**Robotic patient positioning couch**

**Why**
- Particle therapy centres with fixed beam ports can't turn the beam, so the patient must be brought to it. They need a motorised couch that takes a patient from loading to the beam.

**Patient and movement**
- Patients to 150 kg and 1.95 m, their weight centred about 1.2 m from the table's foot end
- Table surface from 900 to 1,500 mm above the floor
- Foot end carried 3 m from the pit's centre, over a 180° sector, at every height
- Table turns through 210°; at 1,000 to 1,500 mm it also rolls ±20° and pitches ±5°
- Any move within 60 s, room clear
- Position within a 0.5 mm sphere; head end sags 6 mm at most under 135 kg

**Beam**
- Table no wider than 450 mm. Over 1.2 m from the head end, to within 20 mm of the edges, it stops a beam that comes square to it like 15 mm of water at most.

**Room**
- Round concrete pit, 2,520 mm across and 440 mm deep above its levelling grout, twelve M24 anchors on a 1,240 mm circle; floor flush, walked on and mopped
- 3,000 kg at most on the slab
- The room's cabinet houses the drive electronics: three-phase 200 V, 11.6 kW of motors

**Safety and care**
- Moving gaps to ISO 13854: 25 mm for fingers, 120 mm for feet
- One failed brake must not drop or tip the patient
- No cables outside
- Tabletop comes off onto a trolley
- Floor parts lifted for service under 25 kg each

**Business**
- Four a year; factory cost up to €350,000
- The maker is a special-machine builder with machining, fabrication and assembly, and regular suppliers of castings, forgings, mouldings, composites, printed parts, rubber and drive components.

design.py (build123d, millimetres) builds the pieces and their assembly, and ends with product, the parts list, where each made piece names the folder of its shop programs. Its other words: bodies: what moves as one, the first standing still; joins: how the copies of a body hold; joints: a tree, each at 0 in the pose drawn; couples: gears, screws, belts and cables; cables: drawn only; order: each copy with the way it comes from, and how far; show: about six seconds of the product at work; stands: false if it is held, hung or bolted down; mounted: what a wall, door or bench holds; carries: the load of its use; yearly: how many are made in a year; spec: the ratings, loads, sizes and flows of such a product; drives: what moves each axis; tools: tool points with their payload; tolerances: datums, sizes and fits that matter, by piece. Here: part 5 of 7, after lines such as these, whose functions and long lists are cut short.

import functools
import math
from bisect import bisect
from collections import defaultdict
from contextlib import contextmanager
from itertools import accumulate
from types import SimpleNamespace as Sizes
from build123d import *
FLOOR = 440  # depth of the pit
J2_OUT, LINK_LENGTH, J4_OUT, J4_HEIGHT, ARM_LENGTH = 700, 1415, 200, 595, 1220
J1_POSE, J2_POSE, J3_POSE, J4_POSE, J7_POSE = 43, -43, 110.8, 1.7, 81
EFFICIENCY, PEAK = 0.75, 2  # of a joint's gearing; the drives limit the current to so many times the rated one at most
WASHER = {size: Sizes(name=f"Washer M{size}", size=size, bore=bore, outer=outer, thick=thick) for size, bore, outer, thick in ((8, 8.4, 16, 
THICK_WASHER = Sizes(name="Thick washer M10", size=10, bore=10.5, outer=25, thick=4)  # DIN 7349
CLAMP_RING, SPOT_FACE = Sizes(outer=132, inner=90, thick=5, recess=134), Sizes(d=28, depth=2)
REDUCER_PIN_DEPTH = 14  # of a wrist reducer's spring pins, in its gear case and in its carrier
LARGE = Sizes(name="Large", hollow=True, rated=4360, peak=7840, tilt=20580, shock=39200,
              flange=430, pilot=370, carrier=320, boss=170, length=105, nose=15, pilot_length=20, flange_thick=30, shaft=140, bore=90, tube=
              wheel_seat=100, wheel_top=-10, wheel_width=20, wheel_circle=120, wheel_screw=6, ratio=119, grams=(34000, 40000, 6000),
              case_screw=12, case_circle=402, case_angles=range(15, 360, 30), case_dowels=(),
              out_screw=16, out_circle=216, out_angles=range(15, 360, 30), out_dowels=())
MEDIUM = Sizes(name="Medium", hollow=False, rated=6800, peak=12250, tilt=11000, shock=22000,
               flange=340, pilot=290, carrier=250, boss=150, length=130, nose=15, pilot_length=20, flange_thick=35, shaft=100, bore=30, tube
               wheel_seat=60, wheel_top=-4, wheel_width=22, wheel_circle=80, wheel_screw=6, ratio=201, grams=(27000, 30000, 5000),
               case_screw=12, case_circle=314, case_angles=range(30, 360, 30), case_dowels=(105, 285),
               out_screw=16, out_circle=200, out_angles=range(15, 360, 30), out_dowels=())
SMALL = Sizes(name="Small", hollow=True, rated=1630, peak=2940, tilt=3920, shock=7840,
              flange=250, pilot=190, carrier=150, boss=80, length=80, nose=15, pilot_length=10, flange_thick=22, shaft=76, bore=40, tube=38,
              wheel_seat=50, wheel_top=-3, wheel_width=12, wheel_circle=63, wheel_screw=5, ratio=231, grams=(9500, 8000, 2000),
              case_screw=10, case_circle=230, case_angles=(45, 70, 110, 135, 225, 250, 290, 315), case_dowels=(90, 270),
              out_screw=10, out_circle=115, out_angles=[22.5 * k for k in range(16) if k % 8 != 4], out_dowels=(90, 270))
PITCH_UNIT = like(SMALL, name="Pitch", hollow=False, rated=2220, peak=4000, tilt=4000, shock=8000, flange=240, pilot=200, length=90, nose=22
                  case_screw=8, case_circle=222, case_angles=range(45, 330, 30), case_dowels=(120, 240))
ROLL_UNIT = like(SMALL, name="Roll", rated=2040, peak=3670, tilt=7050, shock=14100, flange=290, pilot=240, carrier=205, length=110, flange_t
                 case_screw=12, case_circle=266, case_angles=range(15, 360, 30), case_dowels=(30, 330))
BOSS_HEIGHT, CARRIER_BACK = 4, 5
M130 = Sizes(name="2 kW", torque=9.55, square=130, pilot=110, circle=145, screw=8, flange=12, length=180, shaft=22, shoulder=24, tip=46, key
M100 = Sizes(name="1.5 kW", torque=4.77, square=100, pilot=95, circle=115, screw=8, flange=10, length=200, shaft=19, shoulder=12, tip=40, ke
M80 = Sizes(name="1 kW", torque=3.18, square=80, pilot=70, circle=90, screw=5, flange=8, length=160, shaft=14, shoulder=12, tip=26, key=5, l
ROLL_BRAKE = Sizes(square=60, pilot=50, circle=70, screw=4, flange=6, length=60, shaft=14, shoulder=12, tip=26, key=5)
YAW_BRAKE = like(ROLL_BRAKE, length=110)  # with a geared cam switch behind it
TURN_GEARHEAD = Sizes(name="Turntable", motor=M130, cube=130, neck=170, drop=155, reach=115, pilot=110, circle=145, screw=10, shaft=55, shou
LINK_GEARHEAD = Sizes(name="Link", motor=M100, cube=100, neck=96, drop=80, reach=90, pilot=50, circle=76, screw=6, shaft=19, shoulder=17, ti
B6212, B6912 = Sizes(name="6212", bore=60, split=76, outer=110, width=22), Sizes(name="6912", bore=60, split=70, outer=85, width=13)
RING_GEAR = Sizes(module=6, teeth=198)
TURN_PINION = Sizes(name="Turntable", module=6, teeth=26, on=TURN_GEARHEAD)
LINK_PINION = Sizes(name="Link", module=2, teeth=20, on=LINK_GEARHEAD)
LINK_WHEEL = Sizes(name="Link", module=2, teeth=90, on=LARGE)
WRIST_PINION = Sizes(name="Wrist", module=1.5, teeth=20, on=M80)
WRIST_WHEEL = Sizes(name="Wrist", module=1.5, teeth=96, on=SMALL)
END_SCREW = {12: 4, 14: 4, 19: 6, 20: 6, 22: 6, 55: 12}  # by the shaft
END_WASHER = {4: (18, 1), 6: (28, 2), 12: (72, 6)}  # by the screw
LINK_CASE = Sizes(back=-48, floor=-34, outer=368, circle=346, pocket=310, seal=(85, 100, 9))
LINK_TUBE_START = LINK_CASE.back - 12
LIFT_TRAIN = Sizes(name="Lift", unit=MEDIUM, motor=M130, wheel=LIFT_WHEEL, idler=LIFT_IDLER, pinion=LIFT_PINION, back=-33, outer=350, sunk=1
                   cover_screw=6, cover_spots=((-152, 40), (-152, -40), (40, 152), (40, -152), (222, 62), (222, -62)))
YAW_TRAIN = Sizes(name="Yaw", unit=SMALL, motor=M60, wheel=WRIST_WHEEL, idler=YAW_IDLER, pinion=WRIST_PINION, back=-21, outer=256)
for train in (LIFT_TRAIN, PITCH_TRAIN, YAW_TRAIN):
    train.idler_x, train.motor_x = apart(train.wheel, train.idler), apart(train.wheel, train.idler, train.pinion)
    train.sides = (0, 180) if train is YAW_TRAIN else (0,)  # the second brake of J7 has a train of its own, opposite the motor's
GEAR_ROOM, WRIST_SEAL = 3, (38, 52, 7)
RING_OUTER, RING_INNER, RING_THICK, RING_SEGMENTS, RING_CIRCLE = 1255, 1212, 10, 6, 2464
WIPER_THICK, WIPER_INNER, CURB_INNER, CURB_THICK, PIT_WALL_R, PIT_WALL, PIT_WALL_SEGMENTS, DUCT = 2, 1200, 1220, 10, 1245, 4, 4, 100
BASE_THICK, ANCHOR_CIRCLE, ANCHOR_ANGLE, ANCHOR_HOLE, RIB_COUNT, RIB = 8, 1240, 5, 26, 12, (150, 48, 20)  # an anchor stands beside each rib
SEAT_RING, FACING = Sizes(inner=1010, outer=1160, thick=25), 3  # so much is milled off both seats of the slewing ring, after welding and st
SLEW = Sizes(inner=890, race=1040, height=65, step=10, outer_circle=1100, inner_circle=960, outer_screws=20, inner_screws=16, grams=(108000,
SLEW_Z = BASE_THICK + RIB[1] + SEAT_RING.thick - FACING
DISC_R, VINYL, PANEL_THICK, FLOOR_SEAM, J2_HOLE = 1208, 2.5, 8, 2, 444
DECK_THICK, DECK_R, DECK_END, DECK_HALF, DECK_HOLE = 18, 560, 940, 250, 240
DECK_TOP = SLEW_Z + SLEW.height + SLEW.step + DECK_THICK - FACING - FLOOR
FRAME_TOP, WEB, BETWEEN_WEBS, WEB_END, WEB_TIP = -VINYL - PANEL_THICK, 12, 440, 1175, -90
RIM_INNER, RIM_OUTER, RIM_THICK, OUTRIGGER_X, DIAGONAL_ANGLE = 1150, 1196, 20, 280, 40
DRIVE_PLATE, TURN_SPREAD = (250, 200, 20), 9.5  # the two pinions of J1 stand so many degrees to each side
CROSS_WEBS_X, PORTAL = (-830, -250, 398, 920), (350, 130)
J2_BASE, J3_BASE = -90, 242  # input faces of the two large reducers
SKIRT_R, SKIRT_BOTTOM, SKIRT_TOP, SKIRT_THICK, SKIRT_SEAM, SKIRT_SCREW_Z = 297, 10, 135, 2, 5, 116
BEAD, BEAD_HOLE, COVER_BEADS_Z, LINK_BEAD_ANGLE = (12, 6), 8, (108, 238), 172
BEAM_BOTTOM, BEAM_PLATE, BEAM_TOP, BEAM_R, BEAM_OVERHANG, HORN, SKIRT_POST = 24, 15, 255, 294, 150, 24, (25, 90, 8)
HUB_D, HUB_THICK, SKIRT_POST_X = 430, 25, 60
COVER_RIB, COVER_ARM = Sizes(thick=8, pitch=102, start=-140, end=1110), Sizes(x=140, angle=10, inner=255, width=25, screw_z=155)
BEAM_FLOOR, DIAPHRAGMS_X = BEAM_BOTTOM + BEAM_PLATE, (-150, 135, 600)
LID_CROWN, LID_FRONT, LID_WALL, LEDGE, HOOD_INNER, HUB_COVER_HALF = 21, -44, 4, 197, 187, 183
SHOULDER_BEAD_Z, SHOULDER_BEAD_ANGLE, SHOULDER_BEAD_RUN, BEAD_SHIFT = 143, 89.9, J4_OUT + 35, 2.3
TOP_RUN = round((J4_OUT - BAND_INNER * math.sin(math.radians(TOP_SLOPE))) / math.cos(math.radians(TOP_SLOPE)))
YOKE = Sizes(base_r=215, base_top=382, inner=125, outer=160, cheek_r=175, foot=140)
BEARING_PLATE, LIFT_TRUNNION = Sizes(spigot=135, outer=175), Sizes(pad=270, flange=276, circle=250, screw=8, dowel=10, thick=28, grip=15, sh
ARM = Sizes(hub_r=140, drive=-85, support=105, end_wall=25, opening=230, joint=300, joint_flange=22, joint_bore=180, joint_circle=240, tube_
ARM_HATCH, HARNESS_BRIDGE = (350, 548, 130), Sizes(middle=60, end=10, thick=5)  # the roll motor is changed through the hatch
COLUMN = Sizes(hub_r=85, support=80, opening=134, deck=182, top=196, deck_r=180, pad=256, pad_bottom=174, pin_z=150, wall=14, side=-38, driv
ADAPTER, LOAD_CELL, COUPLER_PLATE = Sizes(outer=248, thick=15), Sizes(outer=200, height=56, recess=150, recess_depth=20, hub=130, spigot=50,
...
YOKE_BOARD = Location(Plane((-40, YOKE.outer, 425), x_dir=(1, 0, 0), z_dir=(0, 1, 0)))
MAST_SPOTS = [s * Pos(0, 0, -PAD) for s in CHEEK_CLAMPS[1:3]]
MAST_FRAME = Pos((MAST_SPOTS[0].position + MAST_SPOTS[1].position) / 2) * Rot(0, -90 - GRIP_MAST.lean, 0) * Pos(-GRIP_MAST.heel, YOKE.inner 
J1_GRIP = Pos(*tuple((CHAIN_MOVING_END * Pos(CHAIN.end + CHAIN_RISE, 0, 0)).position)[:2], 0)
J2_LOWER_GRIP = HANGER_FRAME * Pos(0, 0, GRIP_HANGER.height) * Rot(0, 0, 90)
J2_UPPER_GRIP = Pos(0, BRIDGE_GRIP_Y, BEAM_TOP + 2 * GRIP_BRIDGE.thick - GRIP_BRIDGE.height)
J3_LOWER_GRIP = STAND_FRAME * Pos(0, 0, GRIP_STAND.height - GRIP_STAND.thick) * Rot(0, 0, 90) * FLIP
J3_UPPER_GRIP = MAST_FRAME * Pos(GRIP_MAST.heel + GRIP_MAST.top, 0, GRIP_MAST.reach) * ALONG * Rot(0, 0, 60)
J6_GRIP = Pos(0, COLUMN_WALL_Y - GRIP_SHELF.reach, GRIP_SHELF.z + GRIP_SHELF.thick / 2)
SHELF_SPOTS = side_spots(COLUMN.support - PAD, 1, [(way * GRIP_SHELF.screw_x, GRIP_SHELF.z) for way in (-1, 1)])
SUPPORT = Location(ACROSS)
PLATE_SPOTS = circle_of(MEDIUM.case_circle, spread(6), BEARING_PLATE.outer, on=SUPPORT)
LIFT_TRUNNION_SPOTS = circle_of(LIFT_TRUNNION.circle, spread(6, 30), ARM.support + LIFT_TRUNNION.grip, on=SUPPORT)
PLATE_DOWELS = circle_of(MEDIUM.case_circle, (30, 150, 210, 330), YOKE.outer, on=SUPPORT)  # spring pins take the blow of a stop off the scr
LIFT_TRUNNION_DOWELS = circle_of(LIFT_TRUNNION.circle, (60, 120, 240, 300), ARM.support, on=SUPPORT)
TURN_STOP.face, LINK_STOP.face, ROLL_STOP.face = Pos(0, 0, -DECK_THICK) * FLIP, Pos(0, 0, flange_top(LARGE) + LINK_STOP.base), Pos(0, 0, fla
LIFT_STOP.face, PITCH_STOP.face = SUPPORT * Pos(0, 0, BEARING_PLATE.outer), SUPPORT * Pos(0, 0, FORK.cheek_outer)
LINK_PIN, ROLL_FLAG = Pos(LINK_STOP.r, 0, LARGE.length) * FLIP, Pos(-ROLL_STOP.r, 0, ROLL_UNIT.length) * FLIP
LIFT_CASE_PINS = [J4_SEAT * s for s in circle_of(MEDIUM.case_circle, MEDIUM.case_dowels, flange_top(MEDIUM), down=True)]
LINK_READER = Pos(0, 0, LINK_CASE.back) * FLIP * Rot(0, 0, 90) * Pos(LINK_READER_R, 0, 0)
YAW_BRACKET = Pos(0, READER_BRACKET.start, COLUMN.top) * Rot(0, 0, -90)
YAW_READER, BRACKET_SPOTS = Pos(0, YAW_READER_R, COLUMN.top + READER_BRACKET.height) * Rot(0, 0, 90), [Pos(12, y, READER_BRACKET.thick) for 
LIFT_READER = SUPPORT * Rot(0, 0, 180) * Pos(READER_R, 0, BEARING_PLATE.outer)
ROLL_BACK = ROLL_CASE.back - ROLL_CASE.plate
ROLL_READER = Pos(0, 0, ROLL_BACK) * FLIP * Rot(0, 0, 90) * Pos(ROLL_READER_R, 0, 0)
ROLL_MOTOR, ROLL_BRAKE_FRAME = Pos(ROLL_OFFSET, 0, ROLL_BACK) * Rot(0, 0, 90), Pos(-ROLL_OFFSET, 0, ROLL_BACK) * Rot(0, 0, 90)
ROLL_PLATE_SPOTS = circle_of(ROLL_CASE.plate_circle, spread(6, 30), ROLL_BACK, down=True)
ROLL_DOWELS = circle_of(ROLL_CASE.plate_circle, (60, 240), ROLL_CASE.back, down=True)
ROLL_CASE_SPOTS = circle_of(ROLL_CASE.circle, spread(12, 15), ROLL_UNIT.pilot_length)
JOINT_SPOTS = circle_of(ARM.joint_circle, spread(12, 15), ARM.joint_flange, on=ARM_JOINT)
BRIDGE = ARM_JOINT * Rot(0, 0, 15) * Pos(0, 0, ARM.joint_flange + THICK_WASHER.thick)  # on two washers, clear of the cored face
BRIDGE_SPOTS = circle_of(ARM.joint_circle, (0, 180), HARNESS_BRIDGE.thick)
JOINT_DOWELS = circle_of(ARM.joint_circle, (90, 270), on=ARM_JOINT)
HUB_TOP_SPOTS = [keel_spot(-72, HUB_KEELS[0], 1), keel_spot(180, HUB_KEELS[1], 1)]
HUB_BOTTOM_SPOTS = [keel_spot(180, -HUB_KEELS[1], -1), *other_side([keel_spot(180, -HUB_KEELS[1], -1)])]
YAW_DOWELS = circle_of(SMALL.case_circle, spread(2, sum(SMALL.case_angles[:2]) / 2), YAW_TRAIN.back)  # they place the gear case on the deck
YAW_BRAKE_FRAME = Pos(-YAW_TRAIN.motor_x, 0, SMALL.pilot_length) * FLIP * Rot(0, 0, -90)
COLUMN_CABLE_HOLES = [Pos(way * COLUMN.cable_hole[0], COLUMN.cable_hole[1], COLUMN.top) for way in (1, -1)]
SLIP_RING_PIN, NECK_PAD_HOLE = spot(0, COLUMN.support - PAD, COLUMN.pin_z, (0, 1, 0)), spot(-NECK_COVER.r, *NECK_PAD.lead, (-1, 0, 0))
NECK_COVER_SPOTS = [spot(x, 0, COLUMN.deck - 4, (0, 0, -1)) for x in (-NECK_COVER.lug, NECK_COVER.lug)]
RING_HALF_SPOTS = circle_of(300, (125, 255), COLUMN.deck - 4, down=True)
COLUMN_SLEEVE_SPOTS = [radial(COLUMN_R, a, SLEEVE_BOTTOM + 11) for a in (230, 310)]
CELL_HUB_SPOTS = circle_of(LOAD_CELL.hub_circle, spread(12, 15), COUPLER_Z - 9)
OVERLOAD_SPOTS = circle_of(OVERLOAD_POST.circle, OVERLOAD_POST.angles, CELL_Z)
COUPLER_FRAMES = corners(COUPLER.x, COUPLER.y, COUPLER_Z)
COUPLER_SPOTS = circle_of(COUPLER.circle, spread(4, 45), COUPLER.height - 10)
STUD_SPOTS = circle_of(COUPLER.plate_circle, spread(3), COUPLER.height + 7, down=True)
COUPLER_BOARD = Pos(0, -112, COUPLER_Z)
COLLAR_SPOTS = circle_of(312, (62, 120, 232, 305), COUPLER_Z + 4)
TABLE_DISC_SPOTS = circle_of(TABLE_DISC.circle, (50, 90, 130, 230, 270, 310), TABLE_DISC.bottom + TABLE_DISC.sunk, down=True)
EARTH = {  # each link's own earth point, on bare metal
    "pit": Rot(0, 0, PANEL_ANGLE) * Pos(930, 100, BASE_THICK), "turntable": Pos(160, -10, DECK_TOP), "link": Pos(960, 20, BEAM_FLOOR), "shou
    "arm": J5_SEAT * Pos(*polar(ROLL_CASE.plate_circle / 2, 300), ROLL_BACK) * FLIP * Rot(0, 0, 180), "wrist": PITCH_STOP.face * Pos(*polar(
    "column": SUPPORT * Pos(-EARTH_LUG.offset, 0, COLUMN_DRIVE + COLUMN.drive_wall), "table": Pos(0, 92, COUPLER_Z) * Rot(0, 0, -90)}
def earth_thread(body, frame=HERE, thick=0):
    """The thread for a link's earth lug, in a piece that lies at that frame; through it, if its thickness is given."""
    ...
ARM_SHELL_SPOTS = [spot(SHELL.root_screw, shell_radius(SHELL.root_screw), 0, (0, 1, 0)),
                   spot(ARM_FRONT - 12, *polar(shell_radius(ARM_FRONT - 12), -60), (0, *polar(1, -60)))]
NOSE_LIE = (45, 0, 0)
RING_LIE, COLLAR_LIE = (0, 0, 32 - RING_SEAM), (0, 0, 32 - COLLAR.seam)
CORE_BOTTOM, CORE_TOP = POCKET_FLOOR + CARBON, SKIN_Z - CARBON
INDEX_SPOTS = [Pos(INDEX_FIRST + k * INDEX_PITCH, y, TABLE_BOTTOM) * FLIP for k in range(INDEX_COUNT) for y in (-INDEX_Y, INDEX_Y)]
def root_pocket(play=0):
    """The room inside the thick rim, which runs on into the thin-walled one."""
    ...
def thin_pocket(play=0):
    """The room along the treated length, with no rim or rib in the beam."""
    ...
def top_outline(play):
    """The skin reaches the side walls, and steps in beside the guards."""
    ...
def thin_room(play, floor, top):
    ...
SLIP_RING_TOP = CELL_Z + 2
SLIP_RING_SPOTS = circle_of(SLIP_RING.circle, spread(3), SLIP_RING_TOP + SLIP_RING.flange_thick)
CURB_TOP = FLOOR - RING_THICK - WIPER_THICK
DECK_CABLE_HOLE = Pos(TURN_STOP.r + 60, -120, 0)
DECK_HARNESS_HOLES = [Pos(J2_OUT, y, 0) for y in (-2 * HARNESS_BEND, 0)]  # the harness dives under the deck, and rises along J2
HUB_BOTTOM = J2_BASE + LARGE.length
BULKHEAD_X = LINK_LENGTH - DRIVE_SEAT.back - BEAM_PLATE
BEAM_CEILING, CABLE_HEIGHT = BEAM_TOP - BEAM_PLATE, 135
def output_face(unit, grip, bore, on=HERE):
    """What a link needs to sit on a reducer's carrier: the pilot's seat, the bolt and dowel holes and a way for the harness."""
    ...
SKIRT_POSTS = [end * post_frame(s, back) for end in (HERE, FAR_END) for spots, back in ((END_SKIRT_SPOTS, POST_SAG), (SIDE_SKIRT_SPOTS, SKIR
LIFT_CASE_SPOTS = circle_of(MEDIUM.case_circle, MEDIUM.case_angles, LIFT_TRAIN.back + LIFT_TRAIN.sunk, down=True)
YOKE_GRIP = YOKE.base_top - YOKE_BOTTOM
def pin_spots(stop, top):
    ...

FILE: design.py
ADAPTER_GRIP = SLIP_RING_TOP - CELL_Z + ADAPTER.thick


def make_cell_adapter():
    """On the yaw reducer's carrier."""
    top = SMALL.length + ADAPTER.thick
    with BuildPart() as adapter:
        disc(ADAPTER.outer, SMALL.length, top)
        disc(pilot_for(LOAD_CELL.recess), top, SMALL.length + ADAPTER_GRIP)
        output_face(SMALL, ADAPTER_GRIP, SLIP_RING.case + 1)
        tapped(within(J7_SEAT.inverse(), SLIP_RING_SPOTS), 3, ADAPTER_GRIP - BOSS_HEIGHT - 1, SLIP_RING.flange_thick, blind=False)
        tapped(within(J7_SEAT.inverse(), OVERLOAD_SPOTS), 10, ADAPTER.thick, blind=False)
        tapped(circle_of(LOAD_CELL.circle, spread(8, 22.5), top), 8, ADAPTER.thick, blind=False)
    return adapter.part


def make_coupler_plate():
    with BuildPart() as carrier:
        disc(COUPLER_PLATE.outer, PLATE_Z, COUPLER_Z)
        disc(LOAD_CELL.spigot, PLATE_Z, COUPLER_Z, CUT)
        start, width = COUPLER_PLATE.notch
        plate(window(-width / 2, width / 2, start, COUPLER_PLATE.outer, 12), PLATE_Z, COUPLER_Z, CUT)  # the yaw motor lifts out through here
        earth_thread("table")
        cleared(CELL_HUB_SPOTS, 8, COUPLER_PLATE.thick, 9, WASHER[8])
        drilled(OVERLOAD_SPOTS, OVERLOAD_POST.hole, COUPLER_PLATE.thick, CELL_Z - COUPLER_Z)
        drilled(COUPLER_FRAMES, COUPLER.spigot, COUPLER_PLATE.thick)
        for frame in COUPLER_FRAMES:
            tapped(within(frame, COUPLER_SPOTS), 8, COUPLER_PLATE.thick, COUPLER.height - 10, blind=False)
        tapped(board_spots(COUPLER_BOARD), 3, 8)
        tapped(COLLAR_SPOTS, 4, COUPLER_PLATE.thick, 4, blind=False)
    return carrier.part


# ================================================================ root of the tabletop
ROOT_RELIEFS = [(-240, -135, -148, 148), (-80, 80, -120, 120), (135, 305, -148, 148)]


def make_table_disc():
    with BuildPart() as root:
        disc(TABLE_DISC.outer, TABLE_DISC.bottom, TABLE_BOTTOM)
        cleared(TABLE_DISC_SPOTS, 12, 30, TABLE_DISC.sunk, WASHER[12])
        for frame in COUPLER_FRAMES:
            disc(COUPLER.plate, 0, COUPLER.height + COUPLER.plate_thick, CUT, frame)
            tapped(within(frame, STUD_SPOTS), 6, 14, COUPLER.plate_thick - 7)
    return root.part


def root_filling(x0, x1):
    """The root plate and the cores fill the shell between the carbon sheets."""
    plate(root_pocket(0.15), CORE_BOTTOM, CORE_TOP)
    block(x0, x1, -TABLE_WIDTH / 2, TABLE_WIDTH / 2, CORE_BOTTOM, CORE_TOP, KEEP)


def make_root_plate():
    with BuildPart() as root:  # ends short of the treated length
        root_filling(TABLE_FOOT, ROOT_END)
        for relief in ROOT_RELIEFS:
            plate(window(*relief, 20), CORE_BOTTOM, CORE_TOP - 8, CUT)
        tapped(TABLE_DISC_SPOTS, 12, 29, CORE_BOTTOM - TABLE_DISC.bottom - TABLE_DISC.sunk)
    return root.part


def make_root_core():
    with BuildPart() as core:  # rigid PMI foam of 50 kg/m3
        root_filling(ROOT_END, THIN_FROM)
    return core.part


def core_top():
    """What stays of the core beside the head guard's lap."""
    with BuildSketch() as outline:
        add(top_outline(0.15))
        add(thin_pocket(0.15), mode=KEEP)
    return outline.sketch


def make_table_core():
    with BuildPart() as core:  # the same foam; foaming epoxy fills the corners round it, and seals it in the index holes
        add(thin_room(0.15, CORE_BOTTOM, TABLE_TOP - GUARD_LAP))
        plate(core_top(), TABLE_TOP - GUARD_LAP, CORE_TOP)
        drilled(INDEX_SPOTS, *INDEX_HOLE)
    return core.part


def make_junction_board():
    with BuildPart() as board:
        plate(window(-BOARD.length / 2, BOARD.length / 2, -BOARD.width / 2, BOARD.width / 2, 2), 0, BOARD.thick)
        drilled(board_spots(HERE, BOARD.thick), BOARD.hole, BOARD.thick)
    return board.part


# ================================================================ where each copy goes, and in what order
PLACES, BODIES, JOINS, JOINTS, COUPLES, DRIVES, STEPS = defaultdict(list), defaultdict(list), [], [], [], [], [[]]
UP, DOWN = (0, 0, 100), (0, 0, -100)
MOTOR_FRAMES, GRIPS, GRIP_HOLES = {}, {}, defaultdict(list)
FRAMES = {"pit": HERE, "turntable": TURNTABLE, "link": LINK, "shoulder": SHOULDER, "arm": LIFT_ARM, "wrist": WRIST, "column": UPRIGHT, "table": TABLE}
CARRIERS = {"J2": LINK * Pos(0, 0, J2_BASE), "J3": SHOULDER * Pos(0, 0, J3_BASE), "J4": LIFT_ARM * J4_SEAT, "J5": WRIST * J5_OUTPUT, "J6": UPRIGHT * J6_SEAT, "J7": TABLE * J7_SEAT}


def xyz(vector):
    return [round(v, 4) + 0 for v in vector]


def place(name, body, at, **joins):
    PLACES[name].append(at)
    copy = f"{name}-{len(PLACES[name])}"
    BODIES[body].append(copy)
    for how, others in joins.items():
        JOINS.extend([copy, other, how] for other in ([others] if isinstance(others, str) else others))
    return copy


def step(names, frame, *moves):
    """Moves are given in the frame, from the copies' place outward."""
    ways = [(frame * Pos(*move)).position - frame.position for move in moves or [UP]]
    motion = {"path": [xyz(w) for w in ways]} if len(ways) > 1 else {"from": xyz(ways[0].normalized()), "travel": round(ways[0].length)}
    STEPS[-1].append({"put": list(names), **motion})
    return names


def put(name, body, at, *moves, **joins):
    return step([place(name, body, at, **joins)], at, *moves)[0]


@contextmanager
def aside(name, frame, *moves):
    """What is put inside this block is built on the bench first."""
    STEPS.append([])
    yield
    steps = STEPS.pop()
    STEPS[-1].append({"group": name, "steps": steps})
    step(["@" + name], frame, *moves)


def put_all(name, body, frame, spots, travel, **joins):
    """Small parts that go in along their own z; those that point the same way share a step."""
    ways = defaultdict(list)
    for at in within(frame, spots):
        ways[tuple(round(v, 3) + 0 for v in Axis(at).direction)].append(at)
    return [copy for group in ways.values() for copy in step([place(name, body, at, **joins) for at in group], group[0], (0, 0, travel))]


def screws(size, length, body, frame, spots, kind="Cap"):
    return put_all(f"{kind} screw M{size}x{length}", body, frame, spots, length + 5)


def washered(washer, length, body, frame, spots):
    """Cap screws, each on a washer that lies at its spot."""
    put_all(washer.name, body, frame, spots, 20)
    screws(washer.size, length, body, frame, [s * Pos(0, 0, washer.thick) for s in spots])


def ringed(unit, grip, length, body, frame, *moves):
    """The screws of a wrist reducer's carrier, on their clamp ring."""
    put("Clamp ring", body, frame * Pos(0, 0, unit.length + grip), *moves)
    screws(unit.out_screw, length, body, frame, output_spots(unit, grip + CLAMP_RING.thick))


def spring_pins(size, length, depth, body, frame, spots, into):
    return put_all(f"Spring pin {size}x{length}", body, frame, [s * Pos(0, 0, -depth) for s in spots], length + 10, press=into)


def pin_case(unit, length, body, frame, *pieces):
    """A reducer is centred by its pilots alone; spring pins, pressed in once it is seated, clock it and share the torque with the screws."""
    spring_pins(unit.case_screw, length, REDUCER_PIN_DEPTH, body, frame, case_dowels(unit), [*pieces, f"{unit.name} reducer case-1"])


def pin_carrier(unit, body, frame, piece):
    """The clamp ring covers these pins."""
    spring_pins(unit.out_screw, 30, REDUCER_PIN_DEPTH, body, frame, [s * FLIP for s in output_dowels(unit)], [piece, f"{unit.name} reducer carrier-1"])


def dowels(size, length, depth, body, frame, spots, into):
    return put_all(f"Dowel {size}x{length}", body, frame, [s * Pos(0, 0, -depth) for s in spots], depth + 5, press=into)


def stop_pins(names, depth, body, spots, into):
    for name, at in zip(names, spots):
        put(name, body, at * Pos(0, 0, -depth), (0, 0, depth + 5), press=into)


def hinge(name, on, moves, frame, span=None, axis=None):
    JOINTS.append({"name": name, "type": "hinge", "on": on, "moves": moves, "at": xyz(frame.position), "axis": xyz(Axis(axis or frame).direction),
                   **({"range": [round(v, 1) for v in span]} if span else {})})


def follower(name, on, frame, drive, ratio, between, axis=None, unit=False):
    """A shaft on a hinge of its own name that turns with another joint."""
    hinge(name, on, name, frame, axis=axis)
    COUPLES.append({"follows": name, "drive": drive, "ratio": ratio, "between": between, **({"unit": True} if unit else {})})

def half_tooth(gear):
    return Rot(0, 0, 180 / gear.teeth)


def end_fixing(shaft, body, face):
    """A washer and a screw that hold a pinion or a bearing on a shaft's end."""
    size = END_SCREW[shaft]
    put(f"End washer M{size}", body, face, (0, 0, 15))
    screws(size, {4: 10, 6: 14, 12: 30}[size], body, face, [Pos(0, 0, END_WASHER[size][1])], "Cap" if size > 6 else "Button")


def fit_pinion(gear, body, shaft_frame):
    copy = put(f"{gear.name} pinion", body, shaft_frame)
    end_fixing(gear.on.shaft, body, shaft_frame * Pos(0, 0, gear.on.tip))
    return copy


def fit_motor(axis, motor, body, frame, *moves, turn=HERE):
    """The four parts of a servo motor; its rotor is a body of its own."""
    MOTOR_FRAMES[axis] = (motor, body, frame)
    name = f"Motor {motor.square}"
    parts = [place(f"{name} stator", body, frame), place(f"{name} rotor", f"{axis} rotor", frame * turn), place(f"{name} brake", body, frame), place(f"{name} encoder", body, frame)]
    return step(parts, frame, *moves or [DOWN])[:2]


def motor_screws(motor, body, frame):
    length = {130: 25, 100: 20, 80: 16, 60: 12}[motor.square]
    put_all(f"Cap screw M{motor.screw}x{length}", body, frame, motor_spots(motor), 240 if motor is M100 else length + 5)


def driven(axis, motor, speed, reducer=None, limit=math.inf):
    """Rated at the least of what the motor gives through the gearing, what the reducer bears, and the limit set in the drive."""
    ratio, name = 1, f"{axis} rotor"
    while couple := next((c for c in COUPLES if c["follows"] == name), None):
        ratio, name = ratio * abs(couple["ratio"]), couple["drive"]
    rated = min(limit, reducer.rated if reducer else limit, 50 * math.floor(MOTOR_FRAMES[axis][0].torque * ratio * EFFICIENCY / 50))
    peak = min(PEAK * rated, reducer.peak if reducer else math.inf)
    DRIVES.append({"joint": axis, "by": motor, "rated": rated, "peak": peak, "speed": speed, "brake": True})


def fit_gearhead(axis, head, body, frame, turn=HERE):
    name = f"{head.name} gearhead"
    parts = [place(f"{name} case", body, frame), place(f"{name} output", f"{axis} pinion", frame * turn), place(f"{name} input", f"{axis} rotor", frame * gearhead_motor(head))]
    step(parts, frame, (0, 0, -head.tip - 30))
    follower(f"{axis} rotor", body, frame * gearhead_motor(head), f"{axis} pinion", head.ratio, [parts[2], parts[1]], unit=True)


def fit_reducer(axis, unit, gear, fixed, output, frame):
    """A reducer with its wheel, and its cable tube or sealing cap."""
    name, shaft = f"{unit.name} reducer", f"{axis} input"
    case, carrier, inlet = step([place(f"{name} case", fixed, frame), place(f"{name} carrier", output, CARRIERS[axis]), place(f"{name} input", shaft, frame)], frame)
    follower(shaft, fixed, frame, axis, unit.ratio, [inlet, carrier], unit=True)
    if unit.hollow:
        tube = put(f"{unit.name} cable tube", output, frame, (0, 0, 2 * unit.length), press=carrier)
    else:
        tube = put(f"Sealing cap {unit.tube}", output, frame * Pos(0, 0, unit.length - 5), (0, 0, 20), press=carrier)
    wheel_copy = put(f"{gear.name} wheel", shaft, frame, DOWN)
    screws(unit.wheel_screw, 25 if unit.wheel_screw == 6 else 16, shaft, frame, wheel_spots(unit))
    return wheel_copy, tube


def fit_switches(body, frame, stop):
    put_all("Limit switch", body, frame, switch_spots(stop), 12)


def fit_block_switches(body, frame, stop):
    put_all("Block limit switch", body, frame, switch_spots(stop), 20)
    screws(3, 25, body, frame, block_switch_screws(switch_spots(stop)))


def fit_bush(bush, body, face, into):
    put(f"Cable bush {bush[1]}", body, face, (0, 0, 20), press=into)


def fit_grip(name, bush, body, face, into):
    """The harness twists between the grips, and leaves the plugs at rest."""
    GRIPS[name] = (bush, face)
    put(name, body, face, (0, 0, bush[2] + 5), press=into)


def fit_earth(body):
    at = FRAMES[body] * EARTH[body]
    put("Earth lug", body, at, (0, 0, 10))
    screws(EARTH_LUG.screw, 10, body, at, [Pos(0, 0, EARTH_LUG.thick)])


def fit_seal(seal, body, face, into):
    put(f"Shaft seal {seal[0]}", body, face * Pos(0, 0, -seal[2]), (0, 0, 20), press=into)


def fit_bearing(bearing, inner_body, outer_body, at, way, into=(), onto=()):
    name = f"Bearing {bearing.name}"
    step([place(f"{name} inner ring", inner_body, at, press=onto), place(f"{name} outer ring", outer_body, at, press=into)], at, (0, 0, 40 * way))


def fit_encoder(bore, ring_body, shaft, ring_at, head_body, head_at):
    put(f"Encoder ring {bore}", ring_body, ring_at, (0, 0, 25), glue=shaft)  # with retaining compound
    put("Read head", head_body, head_at, (0, 0, 25))
    screws(3, 14, head_body, head_at, reader_spots(HERE))


def fit_board(body, frame):
    put_all("Board post", body, frame, board_spots(HERE), 10)
    put("Junction board", body, frame * Pos(0, 0, BOARD.post), (0, 0, 30))
    screws(3, 6, body, frame, board_spots(HERE, BOARD.post + BOARD.thick))


def fit_clamp(body, frame, clamp=CLAMP):
    """A clamp, and in it a grip for the leads that pass there."""
    with aside(f"{body} clamp", frame):
        copy = put(clamp.name, body, frame)
        fit_grip(f"{body.capitalize()} clamp insert", (0, clamp.bore, CLAMP_WIDTH), body, frame * Pos(CLAMP_WIDTH / 2, 0, clamp.height) * ALONG, copy)
    screws(6, 12, body, frame, clamp_spots(clamp))


def fit_axis_grip(name, bracket, body, frame, face, *moves):
    """A bracket, and in it the grip at one end of a length that twists."""
    with aside(name, FRAMES[body], *moves):
        fit_grip(name, AXIS_GRIP, body, face, put(bracket, body, frame))


def link_drive(axis, fixed, output, frame, span):
    """J2 and J3: lying motor, bevel gearhead, spur stage and hollow reducer."""
    head = frame * LINK_HEAD
    with aside(f"{axis} drive", frame, (0, 0, 400)):
        wheel_copy, tube = fit_reducer(axis, LARGE, LINK_WHEEL, fixed, output, frame)
        with aside(f"{axis} gear case", frame, DOWN):
            case = put("Link gear case", fixed, frame)
            fit_seal(LINK_CASE.seal, fixed, frame * Pos(0, 0, LINK_CASE.back) * FLIP, case)
            fit_gearhead(axis, LINK_GEARHEAD, fixed, head)
            screws(6, 16, fixed, frame, LINK_HEAD_SPOTS)
            pinion_copy = fit_pinion(LINK_PINION, f"{axis} pinion", head)
        washered(WASHER[8], 60, fixed, frame, LINK_CASE_SPOTS)
        fit_encoder(LARGE.tube, output, tube, frame * Pos(0, 0, LINK_CASE.back - 1) * FLIP, fixed, frame * LINK_READER)
        fit_bush(TUBE_BUSH, output, frame * Pos(0, 0, LINK_TUBE_START) * FLIP, tube)
    put("Link stop", fixed, frame)
    screws(12, 70, fixed, frame, stop_screws(LINK_STOP))
    screws(12, 50, fixed, frame, case_spots(LARGE, LINK_STOP.screws))
    fit_switches(fixed, frame, LINK_STOP)
    motor_frame = head * gearhead_motor(LINK_GEARHEAD)
    motor = fit_motor(axis, M100, fixed, motor_frame, (0, 0, -280), (0, -400, 0))
    motor_screws(M100, fixed, motor_frame)
    hinge(axis, fixed, output, frame * Pos(0, 0, LARGE.length), span)
    follower(f"{axis} pinion", fixed, head, f"{axis} input", -LINK_WHEEL.teeth / LINK_PINION.teeth, [pinion_copy, wheel_copy])
    driven(axis, motor, 10, LARGE, 3000)


def fit_idler(body, train, fixed, frame, case):
    gear, middle = train.idler, frame * Pos(train.idler_x, 0, 0)
    put(gear.pin, fixed, middle, DOWN, press=case)
    back = train.unit.wheel_top - gear.lip - gear.bearing.width
    with aside(body, middle, DOWN):
        idler_copy = put(f"{gear.name} idler", body, middle * half_tooth(gear))
        fit_bearing(gear.bearing, fixed, body, middle * Pos(0, 0, back), -1, into=idler_copy)
    end_fixing(gear.bearing.bore, fixed, middle * Pos(0, 0, back) * FLIP)
    return idler_copy, middle


def fit_flange_brake(name, sizes, axis, fixed, at, turn=HERE):
    """A second brake, with a pinion of its own."""
    with aside(f"{axis} brake", at, DOWN):
        step([place(f"{name} brake", fixed, at), place(f"{name} brake shaft", f"{axis} brake", at * turn)], at)
        pinion_copy = fit_pinion(WRIST_PINION, f"{axis} brake", at * turn)
    motor_screws(sizes, fixed, at)
    return pinion_copy


def train_drive(axis, train, fixed, output, frame, speed):
    """J4, J6 and J7: motor, pinion, idler and wheel in one case with the reducer."""
    unit, gear, motor_frame = train.unit, train.idler, frame * train_motor(train)
    case = put(f"{train.name} gear case", fixed, frame)
    bodies = [f"{axis} idler", f"{axis} brake idler"]
    idlers = [fit_idler(body, train, fixed, frame * Rot(0, 0, side), case) for body, side in zip(bodies, train.sides)]
    with aside(f"{axis} reducer", frame):
        wheel_copy, _ = fit_reducer(axis, unit, train.wheel, fixed, output, frame)
    if unit is not MEDIUM:
        pin_case(unit, 30, fixed, frame, case)
    if unit is PITCH_UNIT:
        screws(8, 35, fixed, frame, case_spots(unit))
    with aside(f"{axis} motor", frame):
        motor = fit_motor(axis, train.motor, fixed, motor_frame)
        pinions = [(f"{axis} rotor", motor_frame, fit_pinion(train.pinion, f"{axis} rotor", motor_frame))]
    motor_screws(train.motor, fixed, motor_frame)
    if train is YAW_TRAIN:
        pinions.append((f"{axis} brake", frame * YAW_BRAKE_FRAME, fit_flange_brake("Yaw", YAW_BRAKE, axis, fixed, frame * YAW_BRAKE_FRAME)))
    for body, (idler_copy, middle), (shaft, at, pinion_copy) in zip(bodies, idlers, pinions):
        follower(body, fixed, middle, f"{axis} input", -train.wheel.teeth / gear.teeth, [idler_copy, wheel_copy])
        follower(shaft, fixed, at, body, -gear.teeth / train.pinion.teeth, [pinion_copy, idler_copy], axis=frame)
    driven(axis, motor, speed, unit)


def close_train(axis, train, fixed, frame):
    """The cover, and on it the second brake, which holds the reducer's input shaft."""
    brake, at = train.brake, frame * brake_frame(train)
    put(f"{train.name} gear cover", fixed, frame, (0, 0, -30))
    screws(train.cover_screw, 2 * train.cover_screw + 4, fixed, frame, cover_spots(train))
    step([place(f"{brake.name} brake", fixed, at), place(f"{brake.name} brake disc", f"{axis} input", at)], at, (0, 0, 50))
    screws(brake.screw, brake.flange + train.cover, fixed, at, brake_spots(brake))


def standing(x=0, y=0, z=0, angle=0):
    """A plate drawn from the side, stood up: its x runs at that angle, and its thickness to the right of it."""
    return Pos(x, y, z) * Rot(0, 0, angle) * Rot(90, 0, 0)


def build_pit():
    ring_frame = Pos(0, 0, SLEW_Z) * Rot(0, 0, J1_POSE)
    with aside("pit frame", HERE):  # MAG welded and stress-relieved; then its seat is faced, the frame whole on a portal mill
        base = put("Base plate", "pit", HERE)
        ribs = [put("Pit rib", "pit", Rot(0, 0, a) * standing((SEAT_RING.inner + SEAT_RING.outer) / 4, RIB[2] / 2, BASE_THICK), (0, 100, 0), weld=base) for a in spread(RIB_COUNT)]
        put("Seat ring", "pit", Pos(0, 0, SLEW_Z), weld=ribs)
        for way in (-1, 1):
            at = Rot(0, 0, J1_POSE + way * TURN_STOP.angle) * standing(TURN_STOP.r - way * TURN_STOP.gusset[2] / 2, 0, BASE_THICK, 90 * way)
            put("Stop gusset", "pit", at, (0, 100, 0), weld=base)
        put("Connector plate", "pit", PANEL_FRAME, (0, 100, 0), weld=base)
        walls = [put("Pit wall", "pit", Rot(0, 0, a), weld=base) for a in spread(PIT_WALL_SEGMENTS)]
        for a in spread(RING_SEGMENTS):
            put("Curb", "pit", Pos(0, 0, CURB_TOP) * Rot(0, 0, a), weld=sorted({walls[int(end * PIT_WALL_SEGMENTS / 360)] for end in (a + 1, a + 360 / RING_SEGMENTS - 1)}))
    put_all("Harness connector", "pit", PANEL_FRAME, CONNECTOR_FRAMES[:2], 20)
    put_all("Signal connector", "pit", PANEL_FRAME, CONNECTOR_FRAMES[2:], 20)
    screws(4, 12, "pit", PANEL_FRAME, [frame * s for frame in CONNECTOR_FRAMES for s in CONNECTOR_SPOTS])
    put("Harness trough", "pit", TROUGH_FRAME, (0, 400, 0), UP)
    screws(6, 10, "pit", TROUGH_FRAME, TROUGH_SPOTS)
    step([place("Energy chain trough", "pit", HERE), place("Energy chain drum", "turntable", Rot(0, 0, J1_POSE))], HERE, (0, 0, 500))
    screws(6, 12, "pit", HERE, CHAIN_TROUGH_SPOTS)
    fit_clamp("pit", PIT_CLAMP)
    fit_earth("pit")
    ring = step([place("Slewing outer ring", "pit", Pos(0, 0, SLEW_Z)), place("Slewing inner ring", "turntable", ring_frame)], HERE, (0, 0, 400))[0]
    screws(16, 70, "pit", Pos(0, 0, SLEW_Z), SLEW_OUTER_SPOTS)
    hinge("J1", "pit", "turntable", ring_frame * Pos(0, 0, SLEW.height / 2), (-TURN_RANGE, TURN_RANGE))
    return ring


DECK, J2_SEAT, J3_SEAT = TURNTABLE * Pos(0, 0, DECK_TOP), TURNTABLE * Pos(J2_OUT, 0, J2_BASE), LINK * Pos(LINK_LENGTH, 0, J3_BASE)


def turn_drive(axis, angle, mount, ring):
    """Lying motor, right-angle gearhead and pinion; the motor's plugs point down."""
    body, head = "turntable", mount * Pos(0, 0, DRIVE_PLATE[2]) * Rot(0, 180, 0)
    pitches = (J1_POSE + 180 + angle) * RING_GEAR.teeth / 360 % 1
    turn, motor_frame = Rot(0, 0, (0.5 - pitches) * 360 / TURN_PINION.teeth - angle), head * gearhead_motor(TURN_GEARHEAD) * Rot(0, 0, -90)
    with aside(f"{axis} drive", HERE, (0, 0, 400)):
        put("Drive plate", body, mount)
        fit_gearhead(axis, TURN_GEARHEAD, body, head, turn)
        screws(10, 35, body, head, gearhead_spots(TURN_GEARHEAD, DRIVE_PLATE[2]))
        pinion_copy = fit_pinion(TURN_PINION, f"{axis} pinion", head * turn)
        motor = fit_motor(axis, M130, body, motor_frame, turn=Rot(0, 0, 90))
        motor_screws(M130, body, motor_frame)
    screws(12, 35, body, mount, DRIVE_PLATE_SPOTS)
    follower(f"{axis} pinion", body, head, "J1", RING_GEAR.teeth / TURN_PINION.teeth, [pinion_copy, ring], axis=mount)
    return motor


def build_turntable(ring):
    body, half = "turntable", BETWEEN_WEBS / 2
    with aside("turntable frame", HERE, (0, 0, 400)):  # MAG welded and stress-relieved; then its seats are milled parallel, the frame whole on a portal mill
        deck = put("Deck", body, DECK)
        webs = [put("Turntable web", body, TURNTABLE * standing(0, y), (0, 100, 0), weld=deck) for y in (-half, half + WEB)]
        cross = [put("Cross web", body, TURNTABLE * standing(x, angle=90), (0, 300, 0), weld=[deck, *webs]) for x in CROSS_WEBS_X]
        put("Drive seat", body, J2_SEAT, weld=webs + cross[-2:])
        arms = {(side, x): put("Outrigger", body, TURNTABLE * standing(x - side * WEB / 2, angle=90 * side), (0, 300, 0), weld=[deck, webs[side > 0]])
                for side in (-1, 1) for x in (-OUTRIGGER_X, OUTRIGGER_X)}
        for a in spread(4):
            x, y = (int(math.copysign(1, v)) for v in polar(1, a + 45))
            at = TURNTABLE * Rot(0, 0, 90 * y - x * y * (90 - DIAGONAL_ANGLE)) * standing(0, WEB / 2)
            diagonal = put("Diagonal", body, at, (0, 300, 0), weld=[deck, arms[y, x * OUTRIGGER_X]])
            put("Rim", body, TURNTABLE * Pos(0, 0, FRAME_TOP) * Rot(0, 0, a), weld=[webs[y > 0], diagonal, arms[y, x * OUTRIGGER_X]])
        put("Stop post", body, DECK * Pos(TURN_STOP.r, 0, 0), DOWN, weld=deck)
        fit_switches(body, DECK, TURN_STOP)
        put("Grease nozzle", body, DECK * DECK_NOZZLE, (0, 0, 30))
        fit_bush(GROMMET, body, DECK * DECK_CABLE_HOLE * Pos(0, 0, -DECK_THICK) * FLIP, deck)
        fit_grip("J1 cable grip", DECK_GRIP, body, DECK * J1_GRIP, deck)
        for at in DECK_HARNESS_HOLES:
            fit_bush(LARGE_BUSH, body, DECK * at, deck)
        fit_axis_grip("J2 lower cable grip", "Grip hanger", body, DECK * HANGER_FRAME, DECK * J2_LOWER_GRIP, DOWN)
        screws(6, 16, body, DECK * HANGER_FRAME, hat_spots(GRIP_HANGER))
    screws(16, 40, body, DECK, SLEW_INNER_SPOTS)
    screws(6, 25, body, DECK, CHAIN_DRUM_SPOTS)
    # The two drives of J1 pull against each other with 1500 N m, so each pinion stays on its own flank; their brakes lock that preload in.
    motors = [turn_drive(axis, angle, DECK * mount, ring) for axis, (angle, mount) in TURN_MOUNTS.items()]
    driven("J1", motors[0], 6, limit=6000)
    link_drive("J2", body, "link", J2_SEAT, (-LINK_RANGE - J2_POSE, LINK_RANGE - J2_POSE))
    fit_board(body, DECK * DECK_BOARD)
    fit_clamp(body, DECK * DECK_CLAMP)
    put("Lubricator", body, DECK * DECK_LUBRICATOR, (0, 0, 300))
    screws(6, 16, body, DECK * DECK_LUBRICATOR, LUBRICATOR_SPOTS)
    fit_earth(body)
    for a in spread(RING_SEGMENTS):
        frame = Pos(0, 0, FLOOR) * Rot(0, 0, a)
        put("Wiper", "pit", frame * Pos(0, 0, -RING_THICK))
        put("Floor ring", "pit", frame)
    screws(4, 20, "pit", Pos(0, 0, FLOOR), [Rot(0, 0, a) * s for a in spread(RING_SEGMENTS) for s in RING_SPOTS], "Countersunk")
    put("Seam bar", body, TURNTABLE * Pos(0, 0, FRAME_TOP))
    top = TURNTABLE * Pos(0, 0, -VINYL)
    panels = [put(f"Floor panel {side}", body, top) for side in ("left", "right")]
    hatches = [[put("Middle hatch", body, top * Rot(0, 0, a)), put(f"End hatch {side}", body, top)] for side, a in (("left", 0), ("right", 180))]
    screws(6, 16, body, top, [Rot(0, 0, a) * s for a in spread(4) for s in RIM_SPOTS] + SEAM_SPOTS + other_side(SEAM_SPOTS), "Countersunk")
    coverings = [put("Floor covering", body, at, way, glue=[panel, *lids])  # with a tackifier, so that they roll back off the hatches
                 for at, way, panel, lids in zip((TURNTABLE, top * FLIP), (UP, DOWN), panels, hatches)]
    for name in ("Long seam seal", "Short seam seal"):
        put(name, body, TURNTABLE, (0, 0, 20), glue=panels[0])
    for a, covering in zip((0, 180), coverings):
        put("Upstand", body, TURNTABLE * Pos(J2_OUT, 0, 0) * Rot(0, 0, a), (0, 0, 200), glue=covering)

def build_link():
    body, half, ends = "link", BETWEEN_WEBS / 2, (LINK, LINK * FAR_END)
    with aside("link beam", HERE):  # MAG welded and stress-relieved; then its seats are milled parallel, the beam whole on a portal mill
        bottom = put("Link floor", body, LINK * Pos(0, 0, BEAM_BOTTOM))
        hub = put("Link hub", body, LINK, weld=bottom)
        webs = [put("Link web", body, LINK * standing(0, y), (0, 100, 0), weld=bottom) for y in (-half, half + BEAM_PLATE)]
        cross = [put("Diaphragm", body, LINK * standing(x, angle=90), (0, 300, 0), weld=[bottom, *webs, *([hub] if x < HUB_D / 2 else [])]) for x in DIAPHRAGMS_X]
        cross.append(put("Bulkhead", body, LINK * standing(BULKHEAD_X, angle=90), (0, 300, 0), weld=[bottom, *webs]))
        prop = put("Seat prop", body, LINK * standing(LINK_LENGTH + half - BEAM_PLATE, angle=90), (0, 100, 0), weld=bottom)
        seat_plate = put("Drive seat", body, J3_SEAT, weld=[prop, *webs])
        put("Link roof", body, LINK * Pos(0, 0, BEAM_CEILING), weld=[seat_plate, *webs, *cross])
        put("Cover post", body, LINK * standing(LINK_LENGTH + half + 20, angle=90), (0, 100, 0), weld=bottom)
        put_all("Skirt post", body, LINK, SKIRT_POSTS, 30, weld=bottom)
        for at in COVER_ARMS:
            put("Cover arm", body, LINK * at * standing(), (0, 100, 0), weld=bottom)
        stop_pins(["Link stop pin"], LINK_STOP.length - LINK_STOP.reach, body, [CARRIERS["J2"] * LINK_PIN], hub)
    screws(16, 45, body, CARRIERS["J2"], output_spots(LARGE, BEAM_FLOOR - HUB_BOTTOM))
    fit_bush(LARGE_BUSH, body, LINK * Pos(0, 0, BEAM_FLOOR), hub)
    fit_axis_grip("J2 upper cable grip", "Grip bridge", body, LINK * ROOF_FRAME, LINK * J2_UPPER_GRIP)
    screws(6, 16, body, LINK, ROOF_SPOTS)
    fit_axis_grip("J3 lower cable grip", "Grip stand", body, LINK * STAND_FRAME, LINK * J3_LOWER_GRIP, (0, 0, 400))
    screws(6, 16, body, LINK * STAND_FRAME, hat_spots(GRIP_STAND))
    link_drive("J3", body, "shoulder", J3_SEAT, (-SHOULDER_RANGE - J3_POSE, SHOULDER_RANGE - J3_POSE))
    fit_clamp(body, LINK * LINK_CLAMP)
    put("Strip plug", body, LINK * LINK_PLUG, (0, 0, 10), (100, -40, 0), (0, 0, 300))
    screws(4, 12, body, LINK * LINK_PLUG, STRIP_PLUG_SPOTS)
    put("Strip plug", body, LINK * FLANK_PLUG)
    screws(4, 12, body, LINK * FLANK_PLUG, STRIP_PLUG_SPOTS)
    fit_earth(body)
    for end in ends:
        put("Skirt side", body, end, (0, -100, 0))
        put("Skirt end", body, end, (-100, 0, 0))
        screws(5, 10, body, end, SIDE_SKIRT_SPOTS + END_SKIRT_SPOTS, "Button")
    edge, sides = Pos(0, 0, SKIRT_BOTTOM + BEAD[0] / 2), ["Skirt side-1", "Skirt side-2"]
    put("Skirt bead", body, LINK * edge, (-1800, 0, 0), glue=[*sides, "Skirt end-1"])
    put("Skirt tail bead", body, LINK * FAR_END * edge * Rot(0, 0, 1), (-100, 1.7, 0), glue=[*sides, "Skirt end-2"])
    with aside("ribbed cover", LINK, (-340, 0, 0), (-340, 0, 300)):  # bonded with gap-filling methacrylate
        cover = put("Link cover", body, LINK)
        for k in range(-2, 3):
            put(f"{('Middle', 'Inner', 'Outer')[abs(k)]} cover rib", body, LINK * standing(0, k * COVER_RIB.pitch), (0, -300, 0), glue=cover)
        for name, z in zip(("Flank bead lower", "Flank bead upper"), COVER_BEADS_Z):
            put(name, body, LINK * Pos(0, 0, z), (-1800, 0, 0), glue=cover)
    with aside("link tail", LINK, (400, 0, 0)):
        cover = put("Link tail cover", body, LINK)
        for name, z in zip(("Link bead lower", "Link bead upper"), COVER_BEADS_Z):
            put(name, body, LINK * FAR_END * Pos(0, 0, z) * Rot(0, 0, 4), (-100, 7, 0), glue=cover)
    screws(5, 16, body, LINK, COVER_SPOTS, "Button")


def build_shoulder():
    body = "shoulder"
    with aside("yoke", HERE):
        yoke = put("Shoulder yoke", body, SHOULDER)
        stop_pins(["Link stop pin"], LINK_STOP.length - LINK_STOP.reach, body, [CARRIERS["J3"] * LINK_PIN], yoke)
        fit_bush(LARGE_BUSH, body, SHOULDER * Pos(0, 0, YOKE.base_top), yoke)
        fit_clamp(body, SHOULDER * YOKE_CLAMP, SMALL_CLAMP)
        pins = spring_pins(MEDIUM.case_screw, 40, 20, body, NOSE, LIFT_CASE_PINS, yoke)
        fit_earth(body)
        put("Neck pan", body, SHOULDER, DOWN)
        screws(5, 14, body, SHOULDER, PAN_SPOTS)
        fit_board(body, SHOULDER * YOKE_BOARD)
    screws(16, 55, body, CARRIERS["J3"], output_spots(LARGE, YOKE_GRIP))
    fit_axis_grip("Yoke cable grip", "Grip mast", body, SHOULDER * MAST_FRAME, SHOULDER * J3_UPPER_GRIP, (0, 0, 400))
    screws(6, 40, body, SHOULDER, MAST_SPOTS)
    seat_frame = NOSE * J4_SEAT
    with aside("J4 drive", seat_frame, (0, 0, -300)):
        train_drive("J4", LIFT_TRAIN, body, "arm", seat_frame, 4)
    JOINS.extend([copy, "Medium reducer case-1", "press"] for copy in pins)
    washered(WASHER[12], 100, body, seat_frame, LIFT_CASE_SPOTS)  # their friction holds 16 kN m, and so do the two pins
    close_train("J4", LIFT_TRAIN, body, seat_frame)
    return yoke


def roll_drive():
    body, frame = "arm", LIFT_ARM * J5_SEAT
    case = put("Roll gear case", body, frame)
    dowels(6, 20, 12, body, frame, ROLL_DOWELS, case)
    with aside("J5 reducer", frame):
        wheel_copy, tube = fit_reducer("J5", ROLL_UNIT, WRIST_WHEEL, body, "wrist", frame)
    stop_block = put("Roll stop", body, frame)
    pin_case(ROLL_UNIT, 70, body, frame, case, stop_block)
    screws(12, 90, body, frame, stop_screws(ROLL_STOP))
    screws(12, 50, body, frame, case_spots(ROLL_UNIT, ROLL_STOP.screws))
    mount = put("Roll motor plate", body, frame, DOWN)
    screws(6, 20, body, frame, ROLL_PLATE_SPOTS)
    back = frame * Pos(0, 0, ROLL_BACK) * FLIP
    fit_seal(WRIST_SEAL, body, back, mount)
    fit_encoder(ROLL_UNIT.tube, "wrist", tube, back * Pos(0, 0, 1), body, frame * ROLL_READER)
    turn, motor_frame, brake_frame_ = half_tooth(WRIST_PINION), frame * ROLL_MOTOR, frame * ROLL_BRAKE_FRAME
    with aside("J5 motor", frame, DOWN):
        motor = fit_motor("J5", M80, body, motor_frame, turn=turn)
        pinions = [fit_pinion(WRIST_PINION, "J5 rotor", motor_frame * turn)]
    motor_screws(M80, body, motor_frame)
    pinions.append(fit_flange_brake("Roll", ROLL_BRAKE, "J5", body, brake_frame_, turn))
    fit_switches(body, frame, ROLL_STOP)
    fit_earth(body)
    for name, at, pinion_copy in zip(("J5 rotor", "J5 brake"), (motor_frame, brake_frame_), pinions):
        follower(name, body, at, "J5 input", -WRIST_WHEEL.teeth / WRIST_PINION.teeth, [pinion_copy, wheel_copy])
    driven("J5", motor, 4, ROLL_UNIT)


def build_arm(yoke):
    body = "arm"
    with aside("lift arm", LIFT_ARM, (0, BOSS_HEIGHT + 0.5, 0), (500, 0, 0)):
        hub = put("Arm hub", body, LIFT_ARM)
        dowels(10, 30, 13, body, LIFT_ARM, JOINT_DOWELS, hub)
        put("Arm tube", body, LIFT_ARM, (100, 0, 0))
        screws(10, 40, body, LIFT_ARM, [s for k, s in enumerate(JOINT_SPOTS) if k % 6])
        put_all(THICK_WASHER.name, body, LIFT_ARM, JOINT_SPOTS[::6], 20)
        bridge = put("Harness bridge", body, LIFT_ARM * BRIDGE, (0, 0, 400))
        screws(10, 50, body, LIFT_ARM * BRIDGE, BRIDGE_SPOTS)
        fit_grip("Arm cable grip", LARGE_BUSH, body, LIFT_ARM * BRIDGE * Pos(0, 0, HARNESS_BRIDGE.thick), bridge)
        with aside("J5 drive", LIFT_ARM, (250, 0, 0)):
            roll_drive()
        washered(WASHER[8], 45, body, LIFT_ARM * J5_SEAT, ROLL_CASE_SPOTS)
        for side, name, spots in ((1, "left", ARM_SHELL_SPOTS), (-1, "right", other_side(ARM_SHELL_SPOTS))):
            put(f"Arm shell {name}", body, LIFT_ARM, (0, 200 * side, 0))
            screws(4, 12, body, LIFT_ARM, spots, "Button")
        put("Hub cover lower", body, LIFT_ARM, (0, 0, -200))
        screws(4, 12, body, LIFT_ARM, HUB_BOTTOM_SPOTS)
    screws(16, 45, body, CARRIERS["J4"], output_spots(MEDIUM, ARM.end_wall))
    axle, fixed = LIFT_ARM * SUPPORT, NOSE * SUPPORT
    with aside("lift trunnion", axle):
        journal = put("Lift trunnion", body, axle)
        stop_pins(LIFT_STOP.pins, LIFT_TRUNNION.thick + 3, body, within(axle, pin_spots(LIFT_STOP, ARM.support + LIFT_TRUNNION.thick)), journal)
    screws(8, 30, body, LIFT_ARM, LIFT_TRUNNION_SPOTS)
    spring_pins(LIFT_TRUNNION.dowel, 40, 16, body, LIFT_ARM, LIFT_TRUNNION_DOWELS, [hub, journal])
    fit_bearing(B6212, body, "shoulder", fixed * Pos(0, 0, BEARING_PLATE.spigot), 2, onto=journal)
    housing = put("Bearing plate", "shoulder", fixed)
    washered(WASHER[10], 35, "shoulder", NOSE, PLATE_SPOTS)
    spring_pins(10, 30, 15, "shoulder", NOSE, PLATE_DOWELS, [yoke, housing])
    fit_encoder(B6212.bore, body, journal, axle * Pos(0, 0, BEARING_PLATE.outer + 1), "shoulder", NOSE * LIFT_READER)
    fit_block_switches("shoulder", NOSE, LIFT_STOP)
    hinge("J4", "shoulder", body, NOSE * SUPPORT * FLIP, [end - J4_POSE for end in LIFT_RANGE])


def cover_shoulder():
    body, top, tail = "shoulder", NOSE * SLOPE * Pos(-TOP_RUN, 0, 0), NOSE * Pos(-J4_OUT, 0, 0)
    for side, name in ((1, "left"), (-1, "right")):
        inward, mirror_spots = (0, -100 * side, 0), (list if side > 0 else other_side)
        with aside(f"{name} shroud", NOSE, (0, 350 * side, 0)):  # bonded with methacrylate
            wall = put(f"Shoulder wall {name}", body, NOSE)
            nose = step([place(f"Nose band {name}", body, NOSE * stood(NOSE_LIE, side), glue=wall)], NOSE, inward)[0]
            upper = put(f"Upper band {name}", body, top, glue=[wall, nose])
            put_all("Insert", body, top, [at * Pos(0, 0, -LID_WALL) for at in mirror_spots(LID_SPOTS)], 10, press=upper)
            put(f"Lower band {name}", body, tail, DOWN, glue=[wall, nose])
            for part in ("Hood", "Chin"):
                put(f"{part} {name}", body, NOSE, inward, glue=nose)
            for frame in (top * Pos(-BEAD_SHIFT, 0, SHOULDER_BEAD_Z), tail * Pos(0, 0, -SHOULDER_BEAD_Z)):
                put("Shoulder bead", body, frame * (HERE if side > 0 else FLIP), (-30, 30, 0), glue=wall)
        screws(5, 25, body, SHOULDER, mirror_spots([Pos(*BAND_FOOT)]))
        screws(5, 25, body, NOSE, mirror_spots([Pos(*HOOD_FOOT)]))
    for name, spots in (("left", HUB_TOP_SPOTS), ("right", other_side(HUB_TOP_SPOTS))):
        put(f"Hub cover {name}", "arm", LIFT_ARM, (0, 0, 300))
        screws(4, 12, "arm", LIFT_ARM, spots)
    put("Shoulder lid", body, top)
    screws(4, 10, body, top, LID_SPOTS + other_side(LID_SPOTS), "Countersunk")


def build_column():
    body, frame = "column", UPRIGHT * J7_SEAT
    housing = put("Column housing", body, UPRIGHT)
    with aside("Column cable grip", UPRIGHT, (0, 0, -GRIP_SHELF.z), (0, 100, 0)):
        fit_grip("Column cable grip", COLUMN_GRIP, body, UPRIGHT * J6_GRIP, put("Grip shelf", body, UPRIGHT * J6_GRIP))
    screws(GRIP_SHELF.screw, 25, body, UPRIGHT, SHELF_SPOTS)
    fit_earth(body)
    for at in COLUMN_CABLE_HOLES:
        fit_bush(GROMMET, body, UPRIGHT * at, housing)
    put_all(f"Dowel {SLIP_RING.pin}x80", body, UPRIGHT, [SLIP_RING_PIN * Pos(0, 0, -82)], 90, press=housing)
    cover = put("Neck cover", body, UPRIGHT, (0, 0, -350))
    screws(4, 12, body, UPRIGHT, NECK_COVER_SPOTS)
    for a in (0, 180):
        half = UPRIGHT * Rot(0, 0, a)
        step([place("Column ring", body, half * stood(RING_LIE))], half, (-80, 0, -20), (0, 0, -400))
        screws(4, 12, body, half, RING_HALF_SPOTS)
    put("Neck pad", body, UPRIGHT, (-30, 0, 0), glue=cover)
    fit_seal(WRIST_SEAL, body, UPRIGHT * Pos(0, 0, COLUMN.top), housing)
    dowels(SMALL.case_screw, 30, 13, body, frame, YAW_DOWELS, housing)
    with aside("J7 drive", frame):
        train_drive("J7", YAW_TRAIN, body, "table", frame, 10)
    screws(SMALL.case_screw, 75, body, frame, case_spots(SMALL))
    put("Reader bracket", body, UPRIGHT * YAW_BRACKET)
    screws(5, 16, body, UPRIGHT * YAW_BRACKET, BRACKET_SPOTS)
    fit_encoder(SMALL.carrier, "table", "Small reducer carrier-1", UPRIGHT * Pos(0, 0, YAW_READER.position.Z), body, UPRIGHT * YAW_READER)
    put("Column sleeve", body, UPRIGHT, (0, 0, 200))
    put_all("Tapping screw", body, UPRIGHT, COLUMN_SLEEVE_SPOTS, 15)
    return housing
